Notes from my visits to a university core facility and two teaching labs.

They want one benchtop electroporator with a touchscreen that gives both decaying and square pulses. Today they book separate machines for bacteria and for mammalian cells.

**Pulses**
- Bacteria: 2,500 V or more from at least 40 µF. Mammalian cells: 450 V or more from at least 2,500 µF.
- Charged in under 10 s, with a full pulse every 20 s through a batch.
- Fired from the screen or a foot pedal. The picture is at least 230 mm across the diagonal.

**Cuvettes (their standard ware)**
- 12.5 mm square and 45 mm tall, with a 15.5 mm square cap.
- Metal plates on two opposite sides, 1.5 to 21.5 mm up.
- A nose on one plastic side, 3 mm wide and 1.5 mm proud, 18 to 24 mm up.
- A cuvette put in a quarter turn wrong must not be pulsed.

**Safety**
- A see-through guard covers the sample. Opening it disconnects both sides of the output, even if a relay or the software has failed. Stored charge then falls below 60 V within 10 s.
- The guard shuts with one hand and no more than 12 N.
- 20 ml spilt over the sample stays out of the electronics.
- IEC 61010-1, earth bond 0.1 ohm at most, 100 to 240 V through a C14 inlet, rooms at 5 to 40 °C.
- It survives a 100 N palm on the screen and 50 N on the open guard, with half as much again in hand.

**Bench**
- At most 470 mm wide, 400 mm deep without cords, and 300 mm high with the guard open, because shelves hang above.
- One person carries it: 10 kg at most.

**Business**
- 300 a year. Cost to make: 2,500 euros each, with tooling spread over the first three years.

# The design

**Two banks in ten kilograms**

I start with the energy. 40 µF at 2,500 V holds 125 J, and 2,500 µF at 450 V holds 253 J. Neither is much, but the voltages are far apart. If one bank served both, it would be 2,500 µF of high-voltage film capacitors. At 25 µF and 250 g a can that is 100 cans and 25 kg, so it fails on mass alone.

I therefore use two banks. Three film cans of 10, 15 and 25 µF, rated 3,300 V, run up to 3,000 V. Seven electrolytics on a board give about 3,200 µF up to 500 V. Full charges are ½ × 50 µF × 3,000² = 225 J and ½ × 3,200 µF × 500² = 400 J. Bought 60 W chargers fill them in 3.8 s and 6.7 s. Each bank has its own charger, because a 3 kV charger could destroy the electrolytics after one control fault.

The pulse switch is an IGBT rated 4,000 V and 400 A peak, with a second one to end a square pulse sharply. An arcing sample must not exceed that current, so I put 10 ohm in series with the film bank (3,000 / 10 = 300 A) and 1.5 ohm with the electrolytics (500 / 1.5 = 333 A). The price is some voltage: a 20 ohm sample gets 500 × 20 / 21.5 = 465 V.

The bank board and the pulse board are each 300 × 150 mm. One behind the other, with the 80 mm deep capacitor tray, they need 380 mm of floor. The 25 mm bend at the rear then takes the case past 400 mm. So the bank board stands over the pulse board on 55 mm pillars. The earthed heat sink is 40 mm tall, which leaves 15 mm under the upper board.

**Screen and sample side by side**

A bought 10.1-inch screen gives a 256 mm diagonal. With the chamber in front of it, the open lid would stand about 64 mm above its hinge, between the user and the picture. With the chamber behind it, wet cuvettes pass over the screen. I put them side by side on a deck that slopes 25 degrees: a 285 mm bezel, a 17 mm gap and a 90 mm chamber plate. With margins the case is 420 mm wide. The screen itself is tilted 27 degrees.

**A lid that breaks both poles**

A switch on the lid that only drops relays would be the simple answer, but a welded relay would leave the sample live. So the lid carries the contacts. Its two arms run on behind the hinge as tails, and a polycarbonate bar on them holds two silver-plated bronze bridges. With the lid shut, each bridge joins a supply leaf to a cuvette leaf. The leaves follow for 2.8 mm at 53 mm from the hinge, so both poles part after about 3 degrees of opening. At 90 degrees each bridge is 53 × √2 = 75 mm from its place. The bar also presses a microswitch, which should release at about 2 degrees and so stop the pulse before the contacts part. It also cuts the relay coils, and unpowered relays lay each capacitor on its dump resistor.

A torsion spring lifts the lid, so a lid let go short of the latch opens again and takes the bridges away. The lid is clear polycarbonate and shows the sample.

The cuvette pocket is 12.65 mm square at its floor and about 13.0 mm at the top of its guide, for a 12.5 mm cuvette. Keyways at front and back take the nose. Turned a quarter, the cuvette hangs 6 mm high on its nose and shows only plastic to the two sprung contacts.

Both the pocket and the well have drains. A funnel with an 84 × 125 mm rim catches these, the hinge slots and the latch's gap, and leads the liquid through the floor.

**A case for 900 sets**

Three years make 900 sets, too few to carry a mould the size of the case. A steel cover is the usual alternative. Shell and deck together have about 0.29 m² of surface: 3.4 kg in 1.5 mm steel, about 1.1 kg in ABS, with the shell 4 mm and the deck 3 mm thick. My mass estimate with ABS is 9.0 kg, so steel would break the 10 kg limit. I cut flame-retardant ABS flat and bend it hot over forms, which allows only single curves. The base stays 1.5 mm steel, because it carries the power parts and the earth.

Tooling money goes where the shape needs it: bezel, chamber, lid and funnel are injection moulded, with draft and even walls. The latch, bridge bar and contact carrier are small and blocky, so they are milled, with round inside corners. Contacts are laser cut from phosphor bronze, formed at an inside radius of twice their thickness and plated. Tray and brackets are laser cut and bent. Screen, supply, chargers, fan, microswitch and the switched, fused C14 inlet are bought.

**Putting it together**

The front lip is spot welded to the base before coating, then the clinch fasteners go in. Chargers, supply, pulse board, pillars, bank board, funnel and control board follow, then the capacitors on their tray, and the fan. The chamber is built on the bench with its contacts, latch, lid and spring. Shell, deck, cleats and blocks are cemented in a jig. Bezel, screen and chamber go into this cover, then bridge bar and contact carrier. Four leads are plugged on, the cover comes down over the front lip, and six screws from below and behind hold it.

**What holds and what doesn't**

Both voltages and the film bank's capacitance are met by the ratings: 3,000 V from 50 µF and 500 V from about 3,200 µF. But electrolytics can be 20% under, and 3,200 × 0.8 = 2,560 µF leaves too little for ageing, so a closer tolerance or a larger bank must be settled before release. Through the series resistors a sample gets 2,500 V from 50 ohm up and 450 V from 13.5 ohm up; the labs must still be asked if theirs go lower. The boards are drawn bare, though, so their electrolytics, resistors and relays are still to be placed and tested, with both pulse shapes and firing from screen and pedal. The 5 V rail of the command amplifier sets the top of the range, so the full 3,000 V must be proved at calibration; 2,500 V needs only 4.2 V. Charging is met by calculation at 6.7 s, or 8 s with 20% more capacitance. A pulse every 20 s averages 400 / 20 = 20 W of heat, which the 38 m³/h fan should carry off; resistor temperatures are to be tested.

The cuvette fits by nominal size, but 12.65 − 12.5 = 0.15 mm of play must cover both tolerances, to be tried with the labs' ware. The quarter-turn guard works by its shape, but from each contact to the nearest bare plate there is only about 4 mm of surface, so flashover at 3,000 V is to be tested. Nothing in the lid seats a cuvette, though, so the user must push it down. Screen size, pedal socket, C14 inlet and the 100 to 240 V range are met.

Disconnection of both poles is met, by the lid's own movement. I estimate 8 s for the fall below 60 V, to be tested; that holds while the dump relays work, and a stuck one leaves its capacitor to a slower bleeder, and the 10 s are missed. Before release each capacitor therefore needs a second dump relay with its own resistor, able to bring it below 60 V within 10 s alone; their room on the bank board and their price have to be worked out. Shutting the lid with one hand should take about 9 N at the end, also to be tested. So are the 20 ml spill, the earth bond, IEC 61010-1 and the temperature range. Spilt liquid ends on the bench under the instrument, so a flat tray under the spout has to be added, and ABS and polycarbonate must be kept from acetone.

Size is met: 420 mm wide, 341 mm deep over the pedal socket and about 263 mm high with the lid open. Mass is estimated at 9.0 kg, to be weighed.

The load margin on the screen isn't shown yet, the one on the open lid is missed. On the screen 150 N is wanted. I estimate that a 3 mm shell would bear 103 N and a 2.5 mm bezel 109 N. Walls this thin give way in bending, where strength grows with the square of the thickness. So the shell is 4 mm thick, for 103 × (4 / 3)² = 183 N, and the bezel 3 mm, for 109 × (3 / 2.5)² = 157 N. That is only 5% over, without the deck and the screen's brackets, so all three must be worked out for 150 N before release.

For the open lid the deck bears about 52 N, where 75 N is wanted. By this estimate the bare load holds, but 4% in hand is too little to rely on without a test. Screen and chamber on one slope leave a 27 mm web of deck between their openings, even with a rib bonded under it. Screen and open lid are the first load tests to run. They can't supply the lid's missing margin, so the deck with its rib must be made thicker before release, by as much as a new sum for 75 N asks. Hinge, lid spring and clips are placed by the deck's thickness, so their fit has to be worked out with it. Each millimetre more on the deck adds about 0.35 / 3 = 0.12 kg, and 10 − 9.0 = 1.0 kg is left for everything. The model still has the deck at 3 mm and its rib at 10 mm, and it lacks the second dump relays and their resistors.

The 2,500 euros is not costed; parts, work and a 900th of the tooling must be added up first. The bent-sheet case, only four moulds and the bought modules serve it.

design.py (build123d, millimetres) builds the pieces and their assembly, and ends with product, the parts list, where each made piece names the folder of its shop programs. Its other words: bodies: what moves as one, the first standing still; joins: how the copies of a body hold; joints: a tree, each at 0 in the pose drawn; after: joints that move first; holds_by: the pair that keeps a setting, or hand, or load; loose: taken away before the rest moves; stops: copies that meet at the end of a range; followers: pushed along until they touch; springs: their two ends; cables: drawn only; order: each copy with the way it comes from, and how far; show: about six seconds of the product at work; bends: pressed aside as the other moves; yearly: how many are made in a year; spec: the ratings, loads, sizes and flows of such a product. Part 1 of 3:

FILE: design.py
"""Dual-wave benchtop electroporator with a 10-inch touchscreen and a lidded cuvette chamber."""
from math import cos, radians, sin, tan

from build123d import *


# Case: x from the middle, y from the front face, z from the bench
WIDTH, DEPTH = 420, 333
UNDER_Z, CHIN_Z, FRONT_Z, TOP_Z = 10, 52, 154.5, 240
SLOPE, CHIN_ANGLE = 25, 45
CORNER_R, RIDGE_R, ROUND_R = 30, 15, 25
SPLIT_Z = 210  # the deck meets the rear wall here
ABS_T, SHELL_T, STEEL_T, STEEL_R, BRONZE_T, BRONZE_R = 3, 4, 1.5, 1.5, 0.5, 1
CLEAT, CLEAT_L, FRONT_CLEAT_L, BLOCK, BLOCK_L = 10, 100, 340, 16, 30
DECK_RIB_L, DECK_RIB_AT = 180, (90, 105)  # between the screen's and the chamber's openings
LIP_Z, LIP_FOOT, LIP_GAP = 62, 16, 0.3
EDGE_BREAK = 0.3  # on the base, where hands lift it
M3_CLEAR, M4_CLEAR, M4_LOOSE, M3_INSERT, M4_INSERT, M3_CLINCH, M4_CLINCH, PILOT = 3.4, 4.5, 4.8, 4, 5, 4.2, 5.4, 2.4
M3_DRILL, M3_DEPTH, RUN_OUT = 2.5, 9, 2  # blind threads
INSIDE_X, FLOOR_Z, REAR_Y = WIDTH / 2 - SHELL_T, UNDER_Z + STEEL_T, DEPTH - STEEL_T
RIDGE_Y = (TOP_Z - FRONT_Z) / tan(radians(SLOPE))
DECK = Plane((0, 0, FRONT_Z)).rotated((SLOPE, 0, 0))
SIDES = (-1, 1)

# Bezel and screen
BEZEL_X, BEZEL_W, BEZEL_FRONT, BEZEL_REAR, BEZEL_R, BEZEL_T = -57.5, 285, 11, 278, 20, 3
BEZEL_SLOPE, BEZEL_RIDGE_Z, BEZEL_REAR_Z, BEZEL_DRAFT, BEZEL_EDGE = 27, 254, 249.5, 0.5, 1
BEZEL_COVE = BEZEL_T / 2  # inside, where the rim meets the face
SCREEN = Plane((0, 91, 207.5)).rotated((BEZEL_SLOPE, 0, 0))  # middle of the window, on the bezel's face
WINDOW, LIT = (226, 129), (223, 126)
DISPLAY, DISPLAY_T, DISPLAY_HOLES, GASKET_T, GASKET_SQUEEZED = (235, 143), 12, (200, 100), 2, 1.4
BRACKET_W, BRACKET_BENDS, BRACKET_EAR, BRACKET_END = 14, (28, 164), 7, 5
BEZEL_BOSS_X, BEZEL_CLIP_Y, BEZEL_SCREW_Y = 130, 60, 255
CLIP_W, CLIP_T, CLIP_R, CLIP_DROP, CLIP_TONGUE, CLIP_PRELOAD = 10, 0.8, 3.2, 6.5, 11, 3
INSERT_BOSS, INSERT_L, SHORT_INSERT_L, SCREW_BOSS, RIB_T = 8, 6, 4, 6, 1.3
DISPLAY_BACK = SCREEN.offset(-BEZEL_T - GASKET_SQUEEZED - DISPLAY_T)

# Chamber: from the middle of the lid's hinge, which lies in the plane of the deck's underside
HINGE = DECK.from_local_coords((147, 110, -ABS_T))
RIM = Plane.XY.rotated((SLOPE, 0, 0))
WALL, DRAFT, PIN_D, PIN_TIGHT, PIN_FREE, PIN_CHAMFER, KNURL_L, HINGE_PIN_L, LATCH_PIN_L = 2, 1, 3, 2.98, 3.2, 0.3, 2, 69, 20
PLATE_W, PLATE_FRONT, PLATE_REAR, PLATE_FRONT_R, PLATE_REAR_R = 90, -85, 13, 15, 5
WELL_W, WELL_FRONT, WELL_REAR, WELL_Z = 64, -61.6, -7.6, -33
SLOT_IN, SLOT_REAR, SLOT_SILL = 15, 4, -8
SHUT_OFF, COVE = 3, WALL / 2  # draft where the mould's halves shut on each other; radius between well and plate
SLOT_BACK = Plane((0, SLOT_REAR, SLOT_SILL)).rotated((90 - SHUT_OFF, 0, 0))
CHEEK_BACK = SLOT_BACK.offset(0.3)
POCKET, POCKET_Y, POCKET_TOP, POCKET_DEPTH, POCKET_GUIDE, LEAD_IN, COLLAR = 12.65, -35.5, -30.5, 24, 22.5, 25, 20  # cuvette holder for 12.5 x 12.5 x 45
CUVETTE, CUVETTE_H, CUVETTE_GAP, PLATE_H, CAP, CAP_H, FIN_H = 12.5, 45, 2, 20, 15.5, 7.5, 8
POCKET_Z = POCKET_TOP - POCKET_DEPTH
KEY_W, KEY_REACH, KEY_DEPTH, NOSE = 4.5, 8.25, 9, (3, 1.5, 6)  # keyways, front and back, for the cuvette's nose
POCKET_DRAIN, WELL_DRAIN, WELL_DRAIN_AT, SPOUT_L, WELL_R = 7, 5, (26, -52), 4, 2
REST_X, BOSS_X, CLIP_YS, BLOCK_BOSS_Y = 20, 39.5, (-42, -15), 6.5
CONTACT_W, CONTACT_SLOT, CONTACT_SLOT_X, CONTACT_X, CONTACT_RISE, CONTACT_PRESS, CONTACT_LEAD = 7, (5, 10.4, 21.3), 7.6, 18, 16, 0.8, (1.3, 4.8)
TAB_W, TAB_FROM, TAB_TO, TAB_DETENT, TAB_HOLE = 4.8, 6, 14, 10.5, 1.4  # push-on tab 4.8 x 0.5, IEC 61210, from the leaf's screw
LID_W, LID_L, LID_H, LID_REACH, LID_T, LID_R, LID_EDGE, LID_SWING = 63, 55, 30, 65, 2.5, (22, 27), 5, 90
ARM_W, ARM_X, ARM_ROOT, KNUCKLE_R, CATCH_W, CATCH_Z, CATCH_H = 15, 23.5, 8, 4, 16, 2.7, 4.8
TAIL_L, TAIL_T, TAIL_SCREW, MILL_R = 26, 4, (24, 20), 5.5
BAR_W, BAR_Y, BAR_Z, BAR_R, BAR_STOP, BAR_RELIEF, SPINE_W, DRIP_RIB = (62, 84), (14, 60), (-5.5, 4.5), 4, 28, 0.5, 8, 4
BRIDGE, BRIDGE_T, BRIDGE_AT, BRIDGE_Z = (22, 10), 1.5, (31, 53), 2.5
LEAF_W, LEAF_ROOT, LEAF_PITCH, LEAF_Z, LEAF_SCREW_Y, LEAF_PRESS, LEAF_PRELOAD, BEAK_L = 4, 7, 14, 5.5, 84, 0.6, 16, 8
CARRIER_W, CARRIER_Y, CARRIER_Z, LEG_W, LEG_T, LEG_BEND = (88, 102), (61.5, 89), (-10.5, 10.5), 9, 8, 36
CARRIER_CLEAT_Y, CARRIER_CLEAT_L, HEAD_BORE = 70, 20, 6.5
SWITCH_PITCH, SWITCH_T, SWITCH_GAP, SWITCH_FLOOR = 13, 5.3, 24, -1.5
LEVER_AT, LEVER, LEVER_STROKE, LEVER_PRESS = (-8.3, 5.3), (13, 0.3, 3.6), 24, 19  # degrees; it trips at 9
WIRE_D, COIL_R, COIL_TURNS, COIL_PITCH, COIL_PRELOAD, SPRING_LEGS, LEG_HOLE = 1.1, 2.45, 18, 1.2, 25, (10, 20), (1.5, 8)
LATCH_AT, LATCH_W, LATCH_SWING, LATCH_SILL = (0, -52, -40), 15, 7, -28.5
HOOK_H, HOOK_T, PAD_H, PAD_R, DIMPLE_AT, DIMPLE_R, DIMPLE_DEPTH = 17.3, 3.8, 24.5, 33, -16, 10, 1
LATCH_BACK, LATCH_DROP, SPRING_Z, SPRING_D, SPRING_WIRE, SEAT_D, SEAT_DEPTH, SPRING_L, SPRING_FREE = 6.4, 14, -10.5, 5, 0.55, 5.5, 9, 10.6, 15
TAIL_Z, SEAT_Y = KNUCKLE_R - TAIL_T, BRIDGE_AT[1] - BRIDGE[1] / 2 - 0.1
SWITCH_Z = SWITCH_FLOOR + LEVER_AT[1] + LEVER[1] / 2 + LEVER[0] * sin(radians(LEVER_STROKE - LEVER_PRESS))
LEAF_XS = [side * (BRIDGE_AT[0] + k * LEAF_PITCH / 2) for k in SIDES for side in SIDES]

# Floor and rear wall
FEET = [(side * 173, y) for side in SIDES for y in (75, 299)]
FLOOR_SCREWS = [(side * (INSIDE_X - BLOCK / 2), y) for side in SIDES for y in (80, 285)]
REAR_SCREWS = [(side * (INSIDE_X - BLOCK / 2), 185) for side in SIDES]
SUPPLY_AT, SUPPLY, SUPPLY_HOLES = (101.5, 258.5), (97, 129, 30), (77, 105)
CHARGERS, CHARGER, CHARGER_HOLES, CHARGER_LEADS = [(-150, 85), (5, 85)], (60, 90, 30), (48, 78), 30  # 3 kV and 500 V
INLET_AT, INLET_CUT, SOCKET_AT, SOCKET_D, EARTHS = (150, 80), (27.5, 47.5), (75, 80), 12, [(112, 70), (-108, 160)]  # studs for the mains and the bank
FUNNEL_AT, FUNNEL, FUNNEL_BOSS_R, PIPE_D, PIPE_Z = (HINGE.X, 72.5), [(16, 16, 22), (38, 38, 26), (84, 125, 126)], 14, 14, 6  # width, length and height of three sections
CLAMP_AT, CLAMP_D, CLAMP_W, CLAMP_T, CLAMP_REACH = (146, 160), 7, 10, 1.2, 11.5  # P-clip on the output leads
FAN_AT, FAN, FAN_T, FAN_PITCH, FAN_BORE, FAN_HUB = (-60, 172), 60, 25, 50, 57, 31
VENT_W, VENT_PITCH, FOOT_SEAT, TERMINAL_PITCH, TERMINAL_Z, ROCKER_Y = 3.5, 7, 2.8, 9.5, 20, 14
WASHER_T, NUT_T, LUG_T = 0.5, 3.2, 0.75
INLET_LEAD_IN = 1  # on the edge that enters the rear wall

# Mains switch, in the inlet: each pole has a sprung plunger in the rocker, and a see-saw blade under it
ROCKER_Z, ROCKER_TILT, ROCKER_HEEL, ROCKER_WELL, TRUNNION_D, TRUNNION_L, SWITCH_PLAY = 2, 9, (8.2, -3), (19.2, 13), 1.2, 16, 0.1
POLE_YS, POLE_W, STEM_D, STEM_L, PLUNGER_D, PLUNGER_L, PLUNGER_STROKE = (3.5, -3.5), 5.6, 4.6, 12.5, 3, 7, 1
BLADE, BLADE_TILT, BLADE_NOTCH, FULCRUM_DROP, FULCRUM_R, FULCRUM_H, ANVIL_X, ANVIL_D = (18, 5, 0.6), 13, (1.4, 0.8), 15, 0.4, 3, 8, 2
CLICK_D, CLICK_WIRE, CLICK_FREE, CLICK_RATE = 2.6, 0.3, 11, 0.73  # the plungers' coil springs, 8 active turns, N/mm
NOSE_REACH = (FULCRUM_DROP * cos(radians(BLADE_TILT)) - FULCRUM_R - BLADE[2] - PLUNGER_D / 2) / cos(radians(ROCKER_TILT + BLADE_TILT))
CLICK_L = NOSE_REACH + PLUNGER_D / 2 - PLUNGER_L
INLET_TABS = [(-7, -15.5), (7, -15.5), (0, -11.5), *[(x, ROCKER_Y + y) for x in (4, -4) for y in POLE_YS]]  # fused live, neutral, earth; the switch's two poles in and out

# Capacitor bank and boards
TRAY_AT, TRAY_L, TRAY_W, TRAY_H, TRAY_FLANGE, TRAY_SCREWS = (-80, 266), 170, 44, 16, 18, (140, 66)
CAN_D, CAN_H, CAN_STEP, POST_PITCH, POST_H, FILM_UF = 50, 100, 55, 22.2, 8, (10, 15, 25)
CANS = [(k * CAN_STEP, 0) for k in (-1, 0, 1)]
HV_BOARD_T, BOARD_T, LEAD_D, FILM_T, STANDOFF_H, PILLAR_H = 2, 1.6, 1.6, 0.5, 12, 55
STACK_AT, HV_BOARD = (-188, 55), (300, 150)  # the bank board stands on pillars over the pulse board
STACK_HOLES = [(x, y) for x in (5, 150, 295) for y in (5, 145)]
LANES = (36, 72, 108)
BANK_PORTS = {"coils": (128, 8), "high": (LANES[0], 40), "high charger": (LANES[1], 40), "low": (293, 104), "low charger": (292, 31), "return": (294, 133),
              **{port: (x, 130) for port, x in zip(("high return", "earth", "low return"), LANES)},
              **{f"{pole} {k}": (x, y) for k, x in enumerate(LANES, 1) for pole, y in (("plus", 66), ("minus", 143))}}
PULSE_PORTS = {"signals": (120, 7), "fibre": (238, 32), "out a": (23, 63), "out b": (81, 63), "high": (262, 132), "low": (293, 120), "return": (14, 110)}
SINK_AT, SINK_W, SINK_H, SINK_BASE, SINK_FIN, SINK_FINS, SINK_SCREWS = (205.5, 77.5), 80, 40, 7, (2, 18), 9, 70
IGBT_PITCH, IGBT_LEGS, IGBT_LEG_Y, IGBT_T, IGBT_SCREW_Z, CREEP_SLOT = 49, (-7.6, -3.8, 7.6), -14, 5, 25, (21, 2)
CONTROL_AT, CONTROL = (62, 125), (120, 80)
CONTROL_HOLES = [(x, y) for x in (5, 115) for y in (5, 75)]
CONTROL_PORTS = {"power": (100, 7), "high": (72.5, 7), "low": (86.5, 7), "pedal": (20, 7), "pulse": (50, 7), "bank": (30, 74), "display": (62, 74), "lid": (82, 74), "fan": (98, 74)}
FIBRE_AT = (12.5, 44)

LOW = (Align.CENTER, Align.CENTER, Align.MIN)
HIGH = (Align.CENTER, Align.CENTER, Align.MAX)


def level(plane, y):
    """Height of a sloping plane at y."""
    return plane.origin.Z + (y - plane.origin.Y) * plane.y_dir.Z / plane.y_dir.Y


def grid(pitch, at=(0, 0)):
    return [(at[0] + i * pitch[0] / 2, at[1] + j * pitch[1] / 2) for i in SIDES for j in SIDES]


def span(width, y0, y1):
    """A rectangle about x = 0, from y0 to y1."""
    return Pos(0, (y0 + y1) / 2) * Face.make_rect(width, y1 - y0)


def turned(*steps, bore=0):
    """A stack of cylinders along z, each (diameter, from, to)."""
    with BuildPart() as stack:
        for d, z0, z1 in steps:
            with Locations((0, 0, z0)):
                Cylinder(d / 2, z1 - z0, align=LOW)
        if bore:
            Hole(bore / 2)
    return stack.part


def blind_thread():
    """An M3 hole that goes down from z = 0, with the tap drill's run-out under it."""
    return turned((3, -M3_DEPTH, 0), (M3_DRILL, -M3_DEPTH - RUN_OUT, 0))


def strip(points, thickness, radii):
    """Section of a bent sheet that lies to the left of a line with rounded corners."""
    with BuildSketch() as section:
        with BuildLine():
            FilletPolyline(*points, radius=radii)
            offset(amount=thickness, side=Side.LEFT)
        make_face()
    return section.sketch


def bosses(places, outside, bore, seat, roof):
    """Screw bosses that rise from (x, y, z) to a wall whose underside is at roof(y); only the seat at the mouth has no draft."""
    with BuildPart() as posts:
        for x, y, z in places:
            with BuildSketch(Plane((x, y, z))):
                Circle(outside / 2)
            extrude(amount=roof(y) - z + outside / 2, taper=-DRAFT / 2)
            with Locations((x, y, z)):
                Cylinder(bore / 2, seat, align=LOW, mode=Mode.SUBTRACT)
            with BuildSketch(Plane((x, y, z + seat))):
                Circle(bore / 2)
            extrude(amount=roof(y) - z - seat - 0.3, taper=DRAFT, mode=Mode.SUBTRACT)
    return posts.part


def drafted(z, height, *outlines):
    """Outlines at level z that widen upward by the mould's draft."""
    with BuildPart() as prism:
        for outline in outlines:
            with BuildSketch(Plane.XY.offset(z)):
                add(outline)
            extrude(amount=height, taper=-DRAFT)
    return prism.part


# ---- Case

DECK_LINE = [(DEPTH, SPLIT_Z), (DEPTH, TOP_Z), (RIDGE_Y, TOP_Z), (-5, level(DECK, -5))]
BASE_LINE = [(-5, CHIN_Z + 5), (CHIN_Z - UNDER_Z, UNDER_Z), (DEPTH, UNDER_Z), (DEPTH, SPLIT_Z)]
CHIN = Plane((0, 0, CHIN_Z)).rotated((-CHIN_ANGLE, 0, 0))
UNDER_DECK = DECK.offset(-ABS_T)
BRACKET_BOSSES = [(side * DISPLAY_HOLES[0] / 2, y + way * BRACKET_EAR, level(DISPLAY_BACK, y)) for side in SIDES for y, way in zip(BRACKET_BENDS, SIDES)]
BEZEL_CLIPS = [(side * BEZEL_BOSS_X, BEZEL_CLIP_Y, level(UNDER_DECK, BEZEL_CLIP_Y) - CLIP_DROP) for side in SIDES]
BEZEL_SCREWS = [(side * BEZEL_BOSS_X, BEZEL_SCREW_Y, TOP_Z) for side in SIDES]
CHAMBER_CLIPS = [(side * BOSS_X, y, level(RIM, y) - CLIP_DROP) for side in SIDES for y in CLIP_YS]
CARRIER_BOSSES = [(side * BOSS_X, BLOCK_BOSS_Y, CARRIER_Z[0] + LEG_T) for side in SIDES]
TAIL_SCREWS, BRIDGE_SCREWS = ([(side * x, y) for side in SIDES] for x, y in (TAIL_SCREW, BRIDGE_AT))
CONTACT_BOSSES = [(side * CONTACT_X, POCKET_Y, POCKET_Z) for side in SIDES]
SUPPLY_SCREWS, CHARGER_SCREWS = grid(SUPPLY_HOLES[::-1], SUPPLY_AT), [place for at in CHARGERS for place in grid(CHARGER_HOLES, at)]
FUNNEL_BOSSES = [(FUNNEL_BOSS_R * cos(radians(turn)), FUNNEL_BOSS_R * sin(radians(turn)), FLOOR_Z) for turn in (60, 180, 300)]
FUNNEL_SCREWS = [(FUNNEL_AT[0] + x, FUNNEL_AT[1] + y) for x, y, z in FUNNEL_BOSSES]


def deck_section():
    return strip(DECK_LINE, ABS_T, [ROUND_R, RIDGE_R])


def base_section():
    return strip(BASE_LINE, STEEL_T, ROUND_R)


def case_side():
    with BuildSketch() as side:
        with BuildLine():
            FilletPolyline(*DECK_LINE, radius=[ROUND_R, RIDGE_R])
            Line(DECK_LINE[-1], BASE_LINE[0])
            FilletPolyline(*BASE_LINE, radius=ROUND_R)
        make_face()
    return side.sketch


def nose_waste(angle, thickness):
    """What is cut from a sheet that slopes by angle, so that its inner edge lies on the rounded front of the shell."""
    reach = CORNER_R / cos(radians(angle))
    with BuildSketch() as waste:
        add(span(WIDTH + 10, -10, reach))
        with Locations(*[(side * (WIDTH / 2 - CORNER_R), reach) for side in SIDES]):
            Ellipse(CORNER_R, reach, mode=Mode.SUBTRACT)
        add(span(WIDTH - 2 * CORNER_R, 0, reach), mode=Mode.SUBTRACT)
    return Pos(0, -thickness * tan(radians(angle))) * waste.sketch


def make_shell():
    with BuildPart() as room:
        with BuildSketch(Plane.YZ):
            add(case_side())
            add([deck_section(), base_section()], mode=Mode.SUBTRACT)
        extrude(amount=WIDTH, both=True)
        with BuildSketch():
            RectangleRounded(WIDTH, 2 * DEPTH, CORNER_R, align=(Align.CENTER, Align.MIN))
        extrude(amount=TOP_Z, mode=Mode.INTERSECT)
    with BuildPart() as shell:
        thicken([f for f in room.faces() if abs(f.normal_at().Z) < 0.01 and f.normal_at().Y < 0.5], -SHELL_T)
    return shell.part


def make_deck():
    with BuildPart() as deck:
        with BuildSketch(Plane.YZ):
            add(deck_section())
        extrude(amount=WIDTH / 2, both=True)
        hinge, screen = DECK.to_local_coords(HINGE), DECK.to_local_coords(SCREEN.origin)
        with BuildSketch(DECK):  # openings under the bezel and the chamber
            add(nose_waste(SLOPE, ABS_T))
            with Locations((BEZEL_X, screen.Y)):
                RectangleRounded(DISPLAY[0] + 3, DISPLAY[1] + 3, 2)
            for pitch, y0, y1 in ((2 * BEZEL_BOSS_X, BEZEL_CLIP_Y, BEZEL_CLIP_Y), (DISPLAY_HOLES[0], BRACKET_BOSSES[0][1], BRACKET_BOSSES[1][1])):
                with Locations((BEZEL_X, (y0 + y1) / 2 / cos(radians(SLOPE)) - 0.7)), GridLocations(pitch, 0, 2, 1):
                    SlotOverall((y1 - y0) / cos(radians(SLOPE)) + INSERT_BOSS + 4, INSERT_BOSS + 1.5, rotation=90)
            with Locations((hinge.X, hinge.Y)):
                add(span(WELL_W + 7, -73, 12))
                add(span(LATCH_W + 1, -94.5, -70))
                for y0, y1 in ((CLIP_YS[0], CLIP_YS[0]), (CLIP_YS[1], BLOCK_BOSS_Y)):
                    with Locations((0, (y0 + y1) / 2 / cos(radians(SLOPE)) + 0.7)):
                        RectangleRounded(2 * BOSS_X + SCREW_BOSS + 1, (y1 - y0) / cos(radians(SLOPE)) + SCREW_BOSS + 3.5, 2)
        extrude(amount=-ABS_T, mode=Mode.SUBTRACT)
        with Locations(*[(BEZEL_X + x, y, z) for x, y, z in BEZEL_SCREWS]):
            Hole(M3_CLEAR / 2, ABS_T)
    return deck.part


def make_base(deburred=True):
    with BuildPart() as base:
        with BuildSketch(Plane.YZ):
            add(base_section())
        extrude(amount=WIDTH / 2, both=True)
        with BuildSketch(CHIN):
            add(nose_waste(CHIN_ANGLE, STEEL_T))
        extrude(amount=STEEL_T, mode=Mode.SUBTRACT)
        if deburred:  # the outline, on both faces
            rim = base.faces().filter_by(lambda f: f.area < 2 * WIDTH * STEEL_T)
            chamfer(rim.edges().filter_by(lambda e: e.length > 2 * STEEL_T), EDGE_BREAK)
        with BuildSketch(Plane.XY.offset(UNDER_Z)):  # floor
            for d, places in ((M4_CLINCH, [*FEET, CLAMP_AT]), (M4_LOOSE, FLOOR_SCREWS), (M4_CLEAR, grid(TRAY_SCREWS, TRAY_AT)), (M3_CLEAR, SUPPLY_SCREWS + FUNNEL_SCREWS),
                              (PIPE_D + 1, [FUNNEL_AT]), (M3_CLINCH, [(STACK_AT[0] + x, STACK_AT[1] + y) for x, y in STACK_HOLES])):
                with Locations(*places):
                    Circle(d / 2)
            with Locations((TRAY_AT[0], 216)), GridLocations(VENT_PITCH, 0, 31, 1):  # air inlet
                SlotOverall(16, VENT_W, rotation=90)
        extrude(amount=STEEL_T, mode=Mode.SUBTRACT)
        with BuildSketch(Plane.XZ.offset(-DEPTH)):  # rear wall
            for d, places in ((M4_LOOSE, REAR_SCREWS), (5, grid((FAN_PITCH, FAN_PITCH), FAN_AT)), (4, EARTHS), (SOCKET_D + 0.2, [SOCKET_AT]), (M3_CLEAR, CHARGER_SCREWS),
                              (M3_CLINCH, [(CONTROL_AT[0] + x, CONTROL_AT[1] + y) for x, y in CONTROL_HOLES])):
                with Locations(*places):
                    Circle(d / 2)
            with Locations(INLET_AT):
                RectangleRounded(*INLET_CUT, 1)  # IEC 60320 C14 inlet
            for k, length in enumerate((28, 44, 52, 56, 56, 52, 44, 28)):  # fan guard
                with Locations((FAN_AT[0] + (k - 3.5) * VENT_PITCH, FAN_AT[1])):
                    SlotOverall(length, VENT_W + 1, rotation=90)
        extrude(amount=STEEL_T, mode=Mode.SUBTRACT)
        if deburred:  # the vents, from outside
            floor, rear = base.faces().sort_by(Axis.Z)[0], base.faces().sort_by(Axis.Y)[-1]
            chamfer([e for opening in floor.inner_wires() + rear.inner_wires() if len(opening.edges()) == 4 for e in opening.edges()], EDGE_BREAK)
    return base.part


def make_front_lip():
    """Stands on the chin behind the shell's front: it guides the cover down and backs its lower edge."""
    chin, y = CHIN.offset(STEEL_T), SHELL_T + LIP_GAP
    toe = y + LIP_FOOT * cos(radians(CHIN_ANGLE))
    with BuildPart() as lip:
        with BuildSketch(Plane.YZ):
            add(strip([(y, LIP_Z), (y, level(chin, y)), (toe, level(chin, toe))], STEEL_T, STEEL_R + STEEL_T))
        extrude(amount=FRONT_CLEAT_L / 2, both=True)
    return lip.part


FRONT_CLEAT = [(0, -CLEAT), (CLEAT, -CLEAT), (CLEAT, CLEAT * tan(radians(SLOPE))), (0, 0)]


def make_front_cleat():
    with BuildPart() as cleat:
        with BuildSketch(Plane.YZ):
            Polygon(*FRONT_CLEAT, align=None)
        extrude(amount=FRONT_CLEAT_L / 2, both=True)
    return cleat.part


def make_side_cleat():
    with BuildPart() as cleat:
        Box(CLEAT, CLEAT_L, CLEAT)
    return cleat.part


def make_deck_rib():
    with BuildPart() as rib:
        Box(CLEAT, DECK_RIB_L, CLEAT)
    return rib.part


def make_fixing_block():
    with BuildPart() as block:
        Box(BLOCK, BLOCK_L, BLOCK, align=HIGH)
        Hole(M4_INSERT / 2)
    return block.part


# ---- Bezel and screen

def bezel_body(inset=0):
    """The bezel as a solid, or the room inside it; it reaches down through the deck."""
    ridge = (SCREEN.origin.Y + (BEZEL_RIDGE_Z - SCREEN.origin.Z) / tan(radians(BEZEL_SLOPE)), BEZEL_RIDGE_Z)
    with BuildPart() as body:
        with BuildSketch(Plane.YZ) as side:
            Polygon((0, CHIN_Z), (BEZEL_REAR + 10, CHIN_Z), (BEZEL_REAR + 10, BEZEL_REAR_Z), ridge, (0, level(SCREEN, 0)), align=None)
            fillet(side.vertices().sort_by(Axis.Y)[-1], 2 * RIDGE_R)
            offset(amount=-inset)
        extrude(amount=BEZEL_W, both=True)
        with BuildSketch(Plane.XY.offset(FRONT_Z)):
            with Locations((0, (BEZEL_FRONT + BEZEL_REAR) / 2)):
                RectangleRounded(BEZEL_W - 2 * inset, BEZEL_REAR - BEZEL_FRONT - 2 * inset, BEZEL_R - inset)
        extrude(amount=TOP_Z, taper=BEZEL_DRAFT, mode=Mode.INTERSECT)
        fillet([e for f in body.faces() if abs(f.normal_at().Z) < 0.1 for e in f.edges() if min(v.Z for v in e.vertices()) > FRONT_Z + 1], BEZEL_COVE if inset else BEZEL_EDGE)
    return body.part


def bezel_window():
    with BuildPart() as window:
        with BuildSketch(SCREEN.offset(1)):
            Rectangle(*WINDOW)
        extrude(amount=BEZEL_T + 3, dir=(0, 0, -1))
    return window.part


def make_bezel():
    roof = lambda y: min(level(SCREEN.offset(-BEZEL_T), y), BEZEL_REAR_Z - 1.5)
    with BuildPart() as bezel:
        add(bezel_body())
        add([bezel_body(BEZEL_T), bezel_window()], mode=Mode.SUBTRACT)
        with BuildSketch(Plane.YZ):
            add(case_side())
        extrude(amount=BEZEL_W, both=True, mode=Mode.SUBTRACT)
        add(bosses(BRACKET_BOSSES + BEZEL_CLIPS + BEZEL_SCREWS, INSERT_BOSS, M3_INSERT, INSERT_L, roof) & bezel_body(BEZEL_T / 2))
    return bezel.part


def make_gasket():
    with BuildPart() as gasket:
        with BuildSketch():
            RectangleRounded(*DISPLAY, 2)
            RectangleRounded(*LIT, 0.5, mode=Mode.SUBTRACT)
        extrude(amount=-GASKET_T)
    return gasket.part


def make_display_bracket():
    bends = [(y, level(DISPLAY_BACK, y)) for y in BRACKET_BENDS]
    ends = [(y + way * (BRACKET_EAR + BRACKET_END), z) for (y, z), way in zip(bends, SIDES)]
    with BuildPart() as bracket:
        with BuildSketch(Plane.YZ):
            add(strip([ends[1], bends[1], bends[0], ends[0]], STEEL_T, [STEEL_R + STEEL_T, STEEL_R]))
        extrude(amount=BRACKET_W / 2, both=True)
        with Locations(*[(0, y, z) for x, y, z in BRACKET_BOSSES[:2]]):
            Hole(M3_CLEAR / 2, STEEL_T)
        with Locations(DISPLAY_BACK), GridLocations(0, DISPLAY_HOLES[1], 1, 2):
            Hole(M3_CLEAR / 2, STEEL_T)
    return bracket.part


def make_clip():
    """Screwed to a boss of the bezel or the chamber, its tongue springs up under the deck; free, it is bent CLIP_PRELOAD degrees less."""
    bend = -CLIP_DROP / tan(radians(SLOPE))
    with BuildPart() as clip:
        with BuildSketch(Plane.YZ):
            add(strip([(CLIP_W / 2, 0), (bend, 0), (bend - CLIP_TONGUE * cos(radians(SLOPE)), -CLIP_TONGUE * sin(radians(SLOPE)))], CLIP_T, CLIP_R + CLIP_T))
        extrude(amount=CLIP_W / 2, both=True)
        Hole(M3_CLEAR / 2, CLIP_T)
    return clip.part


# ---- Chamber

def chamber_hollow():
    """The well, the two hinge slots and the latch's notch: all that opens upward above the pocket."""
    flare = (SLOT_SILL - WELL_Z) * tan(radians(DRAFT))
    slot = span(WELL_W / 2 + flare - SLOT_IN, WELL_REAR - WALL, PLATE_REAR)
    with BuildPart() as hollow:
        add(drafted(WELL_Z, 50, span(WELL_W, WELL_FRONT, WELL_REAR)))
        fillet(hollow.edges().group_by(Axis.Z)[0], WELL_R)
        add(drafted(SLOT_SILL, 25, *[Pos(side * (WELL_W / 2 + flare + SLOT_IN) / 2, 0) * slot for side in SIDES]))
        split(bisect_by=SLOT_BACK)
        add(drafted(LATCH_SILL, 20, span(LATCH_W + 0.5, WELL_FRONT - 2 * WALL, WELL_FRONT + 1)))
    return hollow.part


def cuvette_pocket():
    """A close guide with the least draft, under a lead-in. Turned a quarter, a cuvette stays high on its nose."""
    with BuildPart() as pocket:
        with BuildSketch(Plane((0, POCKET_Y, POCKET_Z))):
            Rectangle(POCKET, POCKET)
        extrude(amount=POCKET_GUIDE, taper=-DRAFT / 2)
        extrude(pocket.faces().sort_by(Axis.Z)[-1], POCKET_DEPTH - POCKET_GUIDE + 1, taper=-LEAD_IN)
        with BuildSketch(Plane((0, POCKET_Y, POCKET_TOP - KEY_DEPTH))):
            Rectangle(KEY_W, 2 * KEY_REACH)
        extrude(amount=KEY_DEPTH + 1, taper=-DRAFT / 2)
    return pocket.part


def chamber_openings():
    """Windows in which the contacts stand free, and the drains of pocket and well."""
    with BuildPart() as openings:
        with BuildSketch(Plane((0, POCKET_Y, POCKET_Z - WALL))), GridLocations(2 * CONTACT_SLOT_X, 0, 2, 1):
            Rectangle(*CONTACT_SLOT[:2])
        extrude(amount=WALL + CONTACT_SLOT[2], taper=SHUT_OFF)
        for d, place, length in ((POCKET_DRAIN, (0, POCKET_Y, POCKET_Z), WALL), (WELL_DRAIN, (*WELL_DRAIN_AT, WELL_Z), WALL + SPOUT_L)):
            with BuildSketch(Plane(place)):
                Circle(d / 2)
            extrude(amount=-length, taper=-DRAFT)
    return openings.part


def chamber_moulding():
    plate, flare = RIM.offset(ABS_T), (SLOT_SILL - WELL_Z + WALL) * tan(radians(DRAFT))
    with BuildPart() as well:
        add(drafted(WELL_Z - WALL, 50, span(WELL_W + 2 * WALL, WELL_FRONT - WALL, WELL_REAR + WALL)))
        cheeks = WELL_W / 2 + WALL + flare, SLOT_IN - WALL
        add(drafted(SLOT_SILL, 25, *[Pos(side * sum(cheeks) / 2, 0) * span(cheeks[0] - cheeks[1], WELL_REAR, PLATE_REAR) for side in SIDES]))
        split(bisect_by=CHEEK_BACK)
        split(bisect_by=plate.offset(WALL / 2), keep=Keep.BOTTOM)
    with BuildPart() as under:
        add(drafted(POCKET_Z - WALL, POCKET_DEPTH - 1, Pos(0, POCKET_Y) * Face.make_rect(POCKET + 2 * WALL, POCKET + 2 * WALL)))
        add(drafted(POCKET_TOP - KEY_DEPTH - WALL, KEY_DEPTH - 1, Pos(0, POCKET_Y) * Face.make_rect(KEY_W + 2 * WALL, 2 * (KEY_REACH + WALL))))
        add(drafted(WELL_Z - WALL - SPOUT_L, SPOUT_L + 1, Pos(WELL_DRAIN_AT) * Face(Wire.make_circle(WELL_DRAIN / 2 + WALL))))
        add(drafted(LATCH_AT[2] - 4, 10, *[Pos(side * (LATCH_PIN_L - WALL) / 2, 0) * span(WALL, LATCH_AT[1] - 5, LATCH_AT[1] + 5) for side in SIDES]))
        for z, end in ((CARRIER_Z[0] + LEG_T + 0.5, BLOCK_BOSS_Y - 2.5), (CARRIER_Z[0], BLOCK_BOSS_Y - LEG_W / 2 - 1)):  # ribs keep the carrier's bosses upright
            add(drafted(z, 22, *[Pos(side * BOSS_X, 0) * span(RIB_T, CLIP_YS[1] + 2.5, end) for side in SIDES]))
        add(bosses(CHAMBER_CLIPS + CARRIER_BOSSES, SCREW_BOSS, PILOT, 2, lambda y: level(plate, y)))
        add(bosses(CONTACT_BOSSES, INSERT_BOSS, M3_INSERT, INSERT_L, lambda y: WELL_Z - WALL))
        split(bisect_by=plate.offset(WALL / 2), keep=Keep.BOTTOM)
    with BuildPart() as rests:  # the shut lid lands on these
        for side in SIDES:
            with BuildSketch(Plane((side * REST_X, WELL_FRONT + 2.5, WELL_Z - 1))):
                Rectangle(WALL, 7)
            extrude(amount=10, taper=DRAFT)
        split(bisect_by=RIM, keep=Keep.BOTTOM)
    with BuildPart() as chamber:
        with BuildSketch(Plane.XY.offset(POCKET_Z)) as outline:
            add(span(PLATE_W, PLATE_FRONT, PLATE_REAR))
            fillet(outline.vertices().group_by(Axis.Y)[0], PLATE_FRONT_R)
            fillet(outline.vertices().group_by(Axis.Y)[-1], PLATE_REAR_R)
        extrude(amount=100)
        split(bisect_by=plate, keep=Keep.TOP)
        split(bisect_by=plate.offset(WALL), keep=Keep.BOTTOM)
        fillet(chamber.faces().filter_by(plate).sort_by(Axis.Z)[-1].edges(), 1.2)
        with BuildSketch(Plane.XY.offset(POCKET_Z)):
            add(span(LATCH_W + 0.7, PLATE_FRONT - 1, WELL_FRONT))
        extrude(amount=100, mode=Mode.SUBTRACT)
        add(well.part)
        fillet([e for e in chamber.edges(Select.NEW) if e.length > WALL and e.center().Y < 0 and abs(plate.to_local_coords(e.center()).Z) < 0.01], COVE)
        add(under.part)
        add(chamber_hollow(), mode=Mode.SUBTRACT)
        add(rests.part)
        with BuildSketch(Plane((0, POCKET_Y, WELL_Z))):
            RectangleRounded(COLLAR, COLLAR, 2.5)
        extrude(amount=POCKET_TOP - WELL_Z, taper=10)
        add([cuvette_pocket(), chamber_openings()], mode=Mode.SUBTRACT)
    return chamber.part


def make_chamber():
    with BuildPart() as chamber:
        add(chamber_moulding())
        for place, length in (((0, 0, 0), HINGE_PIN_L), (LATCH_AT, LATCH_PIN_L)):
            with Locations(Location(place, (0, 90, 0))):
                Cylinder(PIN_TIGHT / 2, length + 1, mode=Mode.SUBTRACT)
        with GridLocations(2 * BOSS_X, 0, 2, 1):  # the hinge pin passes through the ribs
            Cylinder(M3_CLEAR / 2, 2 * WALL, rotation=(0, 90, 0), mode=Mode.SUBTRACT)
    return chamber.part


def hood(inset=0):
    """The lid's dome as a solid, or the room inside it; its rim lies on z = 0."""
    with BuildPart() as dome:
        with BuildSketch():
            add(span(LID_W - 2 * inset, inset - LID_REACH, LID_L - LID_REACH - inset))
        extrude(amount=LID_H - inset, taper=DRAFT)
        for end, radius in zip((0, -1), LID_R):
            fillet(dome.edges().filter_by(Axis.X).group_by(Axis.Z)[-1].sort_by(Axis.Y)[end], radius - inset)
        fillet([e for f in dome.faces() if abs(f.normal_at().X) > 0.9 for e in f.edges() if e.center().Z > 0.1], LID_EDGE - inset)
    return dome.part


def arm_section():
    """A hinge arm from the side, lid shut: root, knuckle, and the tail that lies under the deck."""
    with BuildSketch() as arm:
        root = LID_L - LID_REACH - LID_EDGE
        Polygon((root, 0), (0, 0), (0, KNUCKLE_R), (-KNUCKLE_R, KNUCKLE_R), (root, ARM_ROOT), align=None)
        Circle(KNUCKLE_R)
        with Locations(Rot(0, 0, -SLOPE) * Pos(0, TAIL_Z)):
            Rectangle(TAIL_L, TAIL_T, align=(Align.MIN, Align.MIN))
        for corner in ((-KNUCKLE_R, 0), Vector(KNUCKLE_R, TAIL_Z).rotate(Axis.Z, -SLOPE)):
            fillet(arm.vertices().sort_by_distance(corner)[0], WALL)
    return arm.sketch


def catch_window():
    with BuildPart() as window:
        with Locations((0, -LID_REACH, CATCH_Z)):
            Box(CATCH_W, 4 * LID_T, CATCH_H, align=LOW)
    return window.part


def pin_core(side, length=LID_W / 2):
    """A knuckle's bore, which widens outward by the least draft."""
    with BuildPart() as core:
        with BuildSketch(Plane.YZ.offset(side * (ARM_X - ARM_W / 2 - 0.5))):
            Circle(PIN_FREE / 2)
        extrude(amount=side * length, taper=-DRAFT / 2)
    return core.part


def lid_moulding():
    with BuildPart() as lid:
        with BuildSketch(Plane.YZ):
            add(arm_section())
        extrude(amount=LID_W, both=True)
        with BuildSketch(Plane.XY.offset(-LID_H)):
            with GridLocations(2 * ARM_X, 0, 2, 1):
                Rectangle(ARM_W + 0.5, 2 * LID_REACH)
        extrude(amount=2 * LID_H, taper=DRAFT / 2, mode=Mode.INTERSECT)
        add(hood())
        add([hood(LID_T), catch_window(), *map(pin_core, SIDES)], mode=Mode.SUBTRACT)
    return lid.part


def make_lid():
    with BuildPart() as lid:
        add(lid_moulding())
        with Locations(Rot(-SLOPE, 0, 0)), Locations(*[(x, y, KNUCKLE_R) for x, y in TAIL_SCREWS]):
            Hole(M3_CLEAR / 2, TAIL_T)
    return lid.part


def latch_section():
    """Hook, thumb pad and spring tail, about the latch's pin. The hook stands square over the pin, so the lid can't lever it out."""
    up = lambda u, v: tuple(Vector(u, v).rotate(Axis.Z, SLOPE))[:2]
    on_pad = lambda v: up(-(PAD_R ** 2 - v ** 2) ** 0.5, v)
    wall = WELL_FRONT - WALL - 0.1 - LATCH_AT[1]
    throat = (wall, level(RIM.offset(HOOK_H), wall))
    with BuildSketch() as section:
        with BuildLine():
            Polyline(on_pad(HOOK_H - 1), (-6, -5), (-6, -LATCH_DROP), (LATCH_BACK, -LATCH_DROP), (LATCH_BACK, -5), (LATCH_BACK - WALL, 4), (wall, 2), throat, up(0.3, HOOK_H), up(0.3, HOOK_H + 0.4),
                     up(-1.3, HOOK_H + HOOK_T), up(-8, HOOK_H + HOOK_T), up(-9.5, PAD_H), on_pad(PAD_H))
            RadiusArc(on_pad(PAD_H), on_pad(HOOK_H - 1), -PAD_R)
        make_face()
        for corner, radius in (((-6, -5), 3.5), ((wall, 2), 2.2), (throat, 2.2), (up(-8, HOOK_H + HOOK_T), 2.2), (up(-9.5, PAD_H), 2), (on_pad(PAD_H), 4)):
            fillet(section.vertices().sort_by_distance(corner)[0], radius)
    return section.sketch


def make_latch():
    with BuildPart() as latch:
        with BuildSketch(Plane.YZ):
            add(latch_section())
            Circle(PIN_FREE / 2, mode=Mode.SUBTRACT)
        extrude(amount=LATCH_W / 2, both=True)
        with Locations(RIM), Locations((0, DIMPLE_AT, PAD_H + DIMPLE_R - DIMPLE_DEPTH)):
            Sphere(DIMPLE_R, rotation=(0, -90, 0), mode=Mode.SUBTRACT)
        with Locations(Location((0, LATCH_BACK, SPRING_Z), (-90, 0, 0))):
            Hole(SEAT_D / 2, SEAT_DEPTH)
    return latch.part


def make_latch_spring():
    with BuildPart() as spring:
        Cylinder(SPRING_D / 2, SPRING_L, align=LOW)
        Hole(SPRING_D / 2 - SPRING_WIRE)
    return spring.part


COIL_L = COIL_TURNS * COIL_PITCH
SPRING_ROOTS = [RIM.from_local_coords((-COIL_L / 2, 0, COIL_R)), Vector(COIL_L / 2, -COIL_R, 0)]
SPRING_TIPS = [SPRING_ROOTS[0] + RIM.y_dir * SPRING_LEGS[0], SPRING_ROOTS[1] - Vector(0, 0, SPRING_LEGS[1])]


def make_lid_spring():
    """Its short leg lies under the chamber's plate, its long leg in a hole of the bridge bar."""
    with BuildPart() as spring:
        with BuildSketch(Plane.YZ):
            Circle(COIL_R + WIRE_D / 2)
            Circle(COIL_R - WIRE_D / 2, mode=Mode.SUBTRACT)
        extrude(amount=(COIL_L + WIRE_D) / 2 + 0.02, both=True)
        for root, tip in zip(SPRING_ROOTS, SPRING_TIPS):
            with Locations(Plane(root, z_dir=tip - root)):
                Cylinder(WIRE_D / 2 - 0.01, (tip - root).length, align=LOW)
    return spring.part


def make_pin(length):
    # the top KNURL_L is knurled, and bites into the chamber's cheek; drawn plain
    with BuildPart() as pin:
        Cylinder(PIN_D / 2, length, align=LOW)
        chamfer(pin.edges().filter_by(GeomType.CIRCLE), PIN_CHAMFER)
    return pin.part


def make_hinge_pin():
    return make_pin(HINGE_PIN_L)


def make_latch_pin():
    return make_pin(LATCH_PIN_L)


def bar_outline():
    with BuildSketch() as outline:
        add([span(BAR_W[0], BAR_Y[0], TAIL_L), span(SPINE_W, TAIL_L - 1, SEAT_Y), span(BAR_W[1], SEAT_Y - DRIP_RIB, BAR_Y[1])])
        fillet(outline.vertices().filter_by_position(Axis.X, -SPINE_W, SPINE_W), MILL_R)
        fillet(outline.vertices().group_by(Axis.Y)[-1], BAR_R)
    return outline.sketch


def switch_gap():
    with BuildSketch() as gap:
        add(span(SWITCH_GAP, SEAT_Y, BAR_Y[1] + 2 * MILL_R))
        fillet(gap.vertices().group_by(Axis.Y)[0], MILL_R)
    return gap.sketch


def make_bridge_bar():
    """Joins the lid's tails, stops the open lid on the well's wall and presses the interlock switch.
    Its spine keeps the bridges 60 of surface from the lid; the rib in front of them sheds drips, and keeps them from turning."""
    with BuildPart() as bar:
        with BuildSketch(Plane.XY.offset(BAR_Z[0])):
            add(bar_outline())
        extrude(amount=BAR_Z[1] - BAR_Z[0])
        rebates = [Pos(side * (SLOT_IN + ARM_W), 0) * span(2 * ARM_W, 0, TAIL_L + MILL_R) for side in SIDES]
        for z, depth, outlines in ((TAIL_Z, BLOCK, rebates), (BRIDGE_Z, BLOCK, span(2 * BAR_W[1], SEAT_Y, BAR_Y[1])), (SWITCH_FLOOR, BLOCK, switch_gap()), (BAR_Z[0], BAR_RELIEF, span(BAR_W[1], 0, BAR_STOP))):
            with BuildSketch(Plane.XY.offset(z)):
                add(outlines)
            extrude(amount=depth, mode=Mode.SUBTRACT)
        with Locations(*TAIL_SCREWS, *BRIDGE_SCREWS):
            Hole(M3_INSERT / 2)
        with Locations(Location((COIL_L / 2, BAR_Y[0], -COIL_R), (90, 0, 0))):
            Hole(LEG_HOLE[0] / 2, LEG_HOLE[1])
    return bar.part


def make_bridge():
    with BuildPart() as bridge:
        with BuildSketch():
            RectangleRounded(*BRIDGE, 1)
            Circle(M3_CLEAR / 2, mode=Mode.SUBTRACT)
        extrude(amount=BRIDGE_T)
    return bridge.part


CREST = (CUVETTE / 2 - CONTACT_PRESS - 0.1 - CONTACT_X, CONTACT_RISE)
BEAK = (BRIDGE_AT[1] - LEAF_SCREW_Y, BRIDGE_Z + BRIDGE_T - LEAF_PRESS - LEAF_Z - 0.2)


def tab_waste():
    """What is cut from a leaf that runs along y: the screw's hole, and the flanks and detent of its push-on tab."""
    with BuildPart() as waste:
        with BuildSketch():
            add([Pos(side * TAB_W, 0) * span(TAB_W, TAB_FROM, TAB_TO) for side in SIDES])
            Circle(M3_CLEAR / 2)
            with Locations((0, TAB_DETENT)):
                Circle(TAB_HOLE / 2)
        extrude(amount=BRONZE_T, both=True)
    return waste.part


def make_cuvette_contact():
    """Drawn free: the cuvette spreads it by CONTACT_PRESS, on a lead-in of 15 degrees."""
    knee = POCKET / 2 + 2 * WALL - CONTACT_X
    with BuildPart() as contact:
        with BuildSketch(Plane.XZ):
            add(strip([(CREST[0] + CONTACT_LEAD[0], CREST[1] + CONTACT_LEAD[1]), CREST, (knee, -BRONZE_T), (TAB_TO, -BRONZE_T)], BRONZE_T, BRONZE_R + BRONZE_T))
        extrude(amount=CONTACT_W / 2, both=True)
        add(tab_waste(), rotation=(0, 0, -90), mode=Mode.SUBTRACT)
    return contact.part


def make_bridge_leaf():
    """Drawn LEAF_PRESS into the shut lid's bridge; free, its beak is bent LEAF_PRELOAD degrees further down, 2.8 of travel in all."""
    with BuildPart() as leaf:
        with BuildSketch(Plane.YZ):
            add(strip([(BEAK[0] - 3, BEAK[1] + 2), BEAK, (BEAK[0] + BEAK_L, 0), (TAB_TO, 0)], BRONZE_T, [BRONZE_R + BRONZE_T, BRONZE_R]))
        extrude(amount=LEAF_ROOT / 2, both=True)
        with Locations(*[(side * LEAF_W, BEAK[0] - 4) for side in SIDES]):
            Box(LEAF_W, -2 * BEAK[0], 10, mode=Mode.SUBTRACT)
        add(tab_waste(), mode=Mode.SUBTRACT)
    return leaf.part

def carrier_outline():
    inner, outer, toe = CARRIER_W[0] / 2, CARRIER_W[1] / 2, BLOCK_BOSS_Y - LEG_W / 2
    half = [(inner, CARRIER_Y[0]), (inner, LEG_BEND), (BOSS_X - LEG_W / 2, toe), (BOSS_X + LEG_W / 2, toe), (outer, LEG_BEND), (outer, CARRIER_Y[1])]
    with BuildSketch() as outline:
        Polygon(*half, *[(-x, y) for x, y in half[::-1]], align=None)
        fillet([v for v in outline.vertices() if abs(v.X) < outer - 1 and v.Y > toe + 1], MILL_R)
    return outline.sketch


def make_contact_carrier():
    """Holds the four bridge leaves, each between walls, and the interlock switch; its legs hang on the chamber, its rear on a cleat."""
    with BuildPart() as carrier:
        with BuildSketch(Plane.XY.offset(CARRIER_Z[0])):
            add(carrier_outline())
        extrude(amount=CARRIER_Z[1] - CARRIER_Z[0])
        with BuildSketch(Plane.XY.offset(CARRIER_Z[0] + LEG_T)):
            add(span(CARRIER_W[1], 0, CARRIER_Y[0]))
        extrude(amount=BLOCK, mode=Mode.SUBTRACT)
        with Locations(*[(x, LEAF_SCREW_Y, LEAF_Z) for x in LEAF_XS]):
            Box(LEAF_ROOT + 0.2, -2 * BEAK[0], BLOCK, align=LOW, mode=Mode.SUBTRACT)
            add(blind_thread(), mode=Mode.SUBTRACT)
        with Locations(*CARRIER_BOSSES):
            Hole(M3_CLEAR / 2)
        with Locations(Location((0, CARRIER_CLEAT_Y, CARRIER_Z[0]), (180, 0, 0))):
            CounterBoreHole(M3_CLEAR / 2, HEAD_BORE / 2, CARRIER_Z[1] - CARRIER_Z[0] - LEG_T)
        with Locations(*[Location((side * SWITCH_PITCH / 2, CARRIER_Y[0], SWITCH_Z), (90, 0, 0)) for side in SIDES]):
            add(blind_thread(), mode=Mode.SUBTRACT)
    return carrier.part


CARRIER_CLEAT = [(-BLOCK / 2, 0), (BLOCK / 2, 0), *[(y, level(RIM, CARRIER_CLEAT_Y + y) - CARRIER_Z[1]) for y in (BLOCK / 2, -BLOCK / 2)]]


def make_carrier_cleat():
    with BuildPart() as cleat:
        with BuildSketch(Plane.YZ):
            Polygon(*CARRIER_CLEAT, align=None)
        extrude(amount=CARRIER_CLEAT_L / 2, both=True)
        Hole(PILOT / 2)
    return cleat.part


def funnel_body(inset=0):
    """The funnel and its spout as a solid, or the room inside them."""
    with BuildPart() as body:
        for (width, length, z), rise in zip(FUNNEL, (inset, inset, 0)):
            with BuildSketch(Plane.XY.offset(z + rise)):
                RectangleRounded(width - 2 * inset, length - 2 * inset, PIPE_D / 2 - inset)
        loft(ruled=True)
        add(drafted(PIPE_Z, FUNNEL[0][2] + inset - PIPE_Z, Face(Wire.make_circle(PIPE_D / 2 - inset))))
    return body.part


def make_funnel():
    """Catches what leaves the drains, the hinge slots and the latch's notch, and leads it out through the floor."""
    with BuildPart() as funnel:
        add([funnel_body(), bosses(FUNNEL_BOSSES, SCREW_BOSS, PILOT, 2, lambda y: FUNNEL[0][2] + WALL)])
        add(funnel_body(WALL), mode=Mode.SUBTRACT)
    return funnel.part


# ---- Power section

def make_tray():
    half = [(TRAY_W / 2, TRAY_H - STEEL_T), (TRAY_W / 2, 0), (TRAY_W / 2 + TRAY_FLANGE, 0)]
    with BuildPart() as tray:
        with BuildSketch(Plane.YZ):
            add(strip([(-y, z) for y, z in half[::-1]] + half, STEEL_T, [STEEL_R + STEEL_T, STEEL_R, STEEL_R, STEEL_R + STEEL_T]))
        extrude(amount=TRAY_L / 2, both=True)
        with Locations(*CANS):
            Hole(9 / 2)  # M8 studs
        with Locations(*grid(TRAY_SCREWS)):
            Hole(M4_CLINCH / 2)
    return tray.part


def sink_section():
    with BuildSketch() as section:
        add(span(SINK_W, 0, SINK_BASE))
        with GridLocations((SINK_W - SINK_FIN[0]) / (SINK_FINS - 1), 0, SINK_FINS, 1):
            add(span(SINK_FIN[0], SINK_BASE, SINK_BASE + SINK_FIN[1]))
    return section.sketch


def make_heat_sink():
    with BuildPart() as sink:
        extrude(sink_section(), SINK_H, dir=(0, 0, 1))
        with Locations(*[(side * SINK_SCREWS / 2, SINK_BASE / 2) for side in SIDES]):
            add(blind_thread().mirror(Plane.XY), mode=Mode.SUBTRACT)
        with Locations(*[Location((side * IGBT_PITCH / 2, 0, IGBT_SCREW_Z), (90, 0, 0)) for side in SIDES]):
            Hole(3 / 2, SINK_BASE)  # M3
    return sink.part


def plate(outline, thickness, *drillings):
    """A flat piece; each drilling is a diameter and its places."""
    with BuildPart() as flat:
        with BuildSketch() as face:
            add(outline)
            fillet(face.vertices(), 2)
            for d, places in drillings:
                with Locations(*places):
                    Circle(d / 2, mode=Mode.SUBTRACT)
        extrude(amount=thickness)
    return flat.part


SINK_HOLES = [(SINK_AT[0] + side * SINK_SCREWS / 2, SINK_AT[1] + SINK_BASE / 2) for side in SIDES]
IGBTS = [(SINK_AT[0] + side * IGBT_PITCH / 2, SINK_AT[1] - FILM_T) for side in SIDES]
HV_OUTLINE = Pos(HV_BOARD[0] / 2, 0) * span(HV_BOARD[0], 0, HV_BOARD[1])


def make_sink_pad():
    """Covers the face of the earthed heat sink, behind both IGBTs and their legs."""
    return plate(span(SINK_W + 4, 0, SINK_H + 2), FILM_T, (3.2, [(side * IGBT_PITCH / 2, IGBT_SCREW_Z) for side in SIDES]))


def make_bank_board():
    return plate(HV_OUTLINE, HV_BOARD_T, (3.2, STACK_HOLES))


def make_pulse_board():
    with BuildPart() as board:
        add(plate(HV_OUTLINE, HV_BOARD_T, (3.2, STACK_HOLES + SINK_HOLES), (LEAD_D, [(x + leg, y + IGBT_LEG_Y) for x, y in IGBTS for leg in IGBT_LEGS])))
        with BuildSketch(), Locations(*[(x + sum(IGBT_LEGS[1:]) / 2, y + IGBT_LEG_Y) for x, y in IGBTS]):  # creepage from emitter to collector
            SlotOverall(*CREEP_SLOT, rotation=90)
        extrude(amount=HV_BOARD_T, mode=Mode.SUBTRACT)
    return board.part


def make_control_board():
    return plate(Pos(CONTROL[0] / 2, 0) * span(CONTROL[0], 0, CONTROL[1]), BOARD_T, (3.2, CONTROL_HOLES))


def make_insulator():
    """Lies between the pulse board and the floor."""
    return plate(Pos(HV_BOARD[0] / 2, 0) * span(HV_BOARD[0] + 2, -1, HV_BOARD[1] + 1), FILM_T, (5, STACK_HOLES), (10, [(FEET[0][0] - STACK_AT[0], FEET[0][1] - STACK_AT[1])]))


# ---- Bought parts

def make_screw(d, length):
    head, height = {2.9: (5.5, 2.4), 3: (5.6, 2.4), 4: (8, 3.1), 4.8: (9.3, 3.7), 5: (9.5, 3.7)}[d]
    with BuildPart() as screw:
        add(turned((d, -length, 0), (head, 0, height)))
        fillet(screw.edges().group_by(Axis.Z)[-1], height / 2)
        with Locations((0, 0, height)), PolarLocations(0, 2, angular_range=180):
            Box(head / 2, head / 8, height, mode=Mode.SUBTRACT)
    return screw.part


def make_nut(d, flats, height):
    with BuildPart() as nut:
        with BuildSketch():
            RegularPolygon(flats / 2, 6, major_radius=False)
            Circle(d / 2, mode=Mode.SUBTRACT)
        extrude(amount=height)
    return nut.part


def make_toothed_washer(d):
    with BuildPart() as washer:
        add(turned((2 * d, 0, WASHER_T), bore=d + 0.3))
        with PolarLocations(d, 11):
            Box(d / 2, 0.6, 2, mode=Mode.SUBTRACT)
    return washer.part


def make_pillar():
    with BuildPart() as pillar:
        with BuildSketch():
            RegularPolygon(5.5 / 2, 6, major_radius=False)
        extrude(amount=PILLAR_H)
        add(turned((3, -6, 0)))
        with Locations((0, 0, PILLAR_H)):
            Hole(3 / 2, 6)
    return pillar.part


def make_cable_clamp():
    """A P-clip, screwed shut."""
    with BuildPart() as clamp:
        with BuildSketch(Plane.XZ):
            with Locations((5, 0)):
                Rectangle(CLAMP_REACH + 5, 2 * CLAMP_T, align=(Align.MAX, Align.MIN))
            with Locations((-CLAMP_REACH, CLAMP_D / 2 + CLAMP_T)):
                Circle(CLAMP_D / 2 + CLAMP_T)
                Circle(CLAMP_D / 2, mode=Mode.SUBTRACT)
        extrude(amount=CLAMP_W / 2, both=True)
        Hole(4.4 / 2)
    return clamp.part


def make_foot():
    with BuildPart() as foot:
        Cone(8.5, 10, UNDER_Z, align=HIGH)
        with Locations(Location((0, 0, -UNDER_Z), (180, 0, 0))):
            CounterBoreHole(4.3 / 2, 9 / 2, UNDER_Z - FOOT_SEAT)
    return foot.part


def make_display():
    with BuildPart() as display:
        Box(*DISPLAY, DISPLAY_T, align=LOW)
        Box(140, 80, 8, align=HIGH)  # its controller
        with Locations(*grid(DISPLAY_HOLES)):
            Hole(3 / 2, 6)
    return display.part
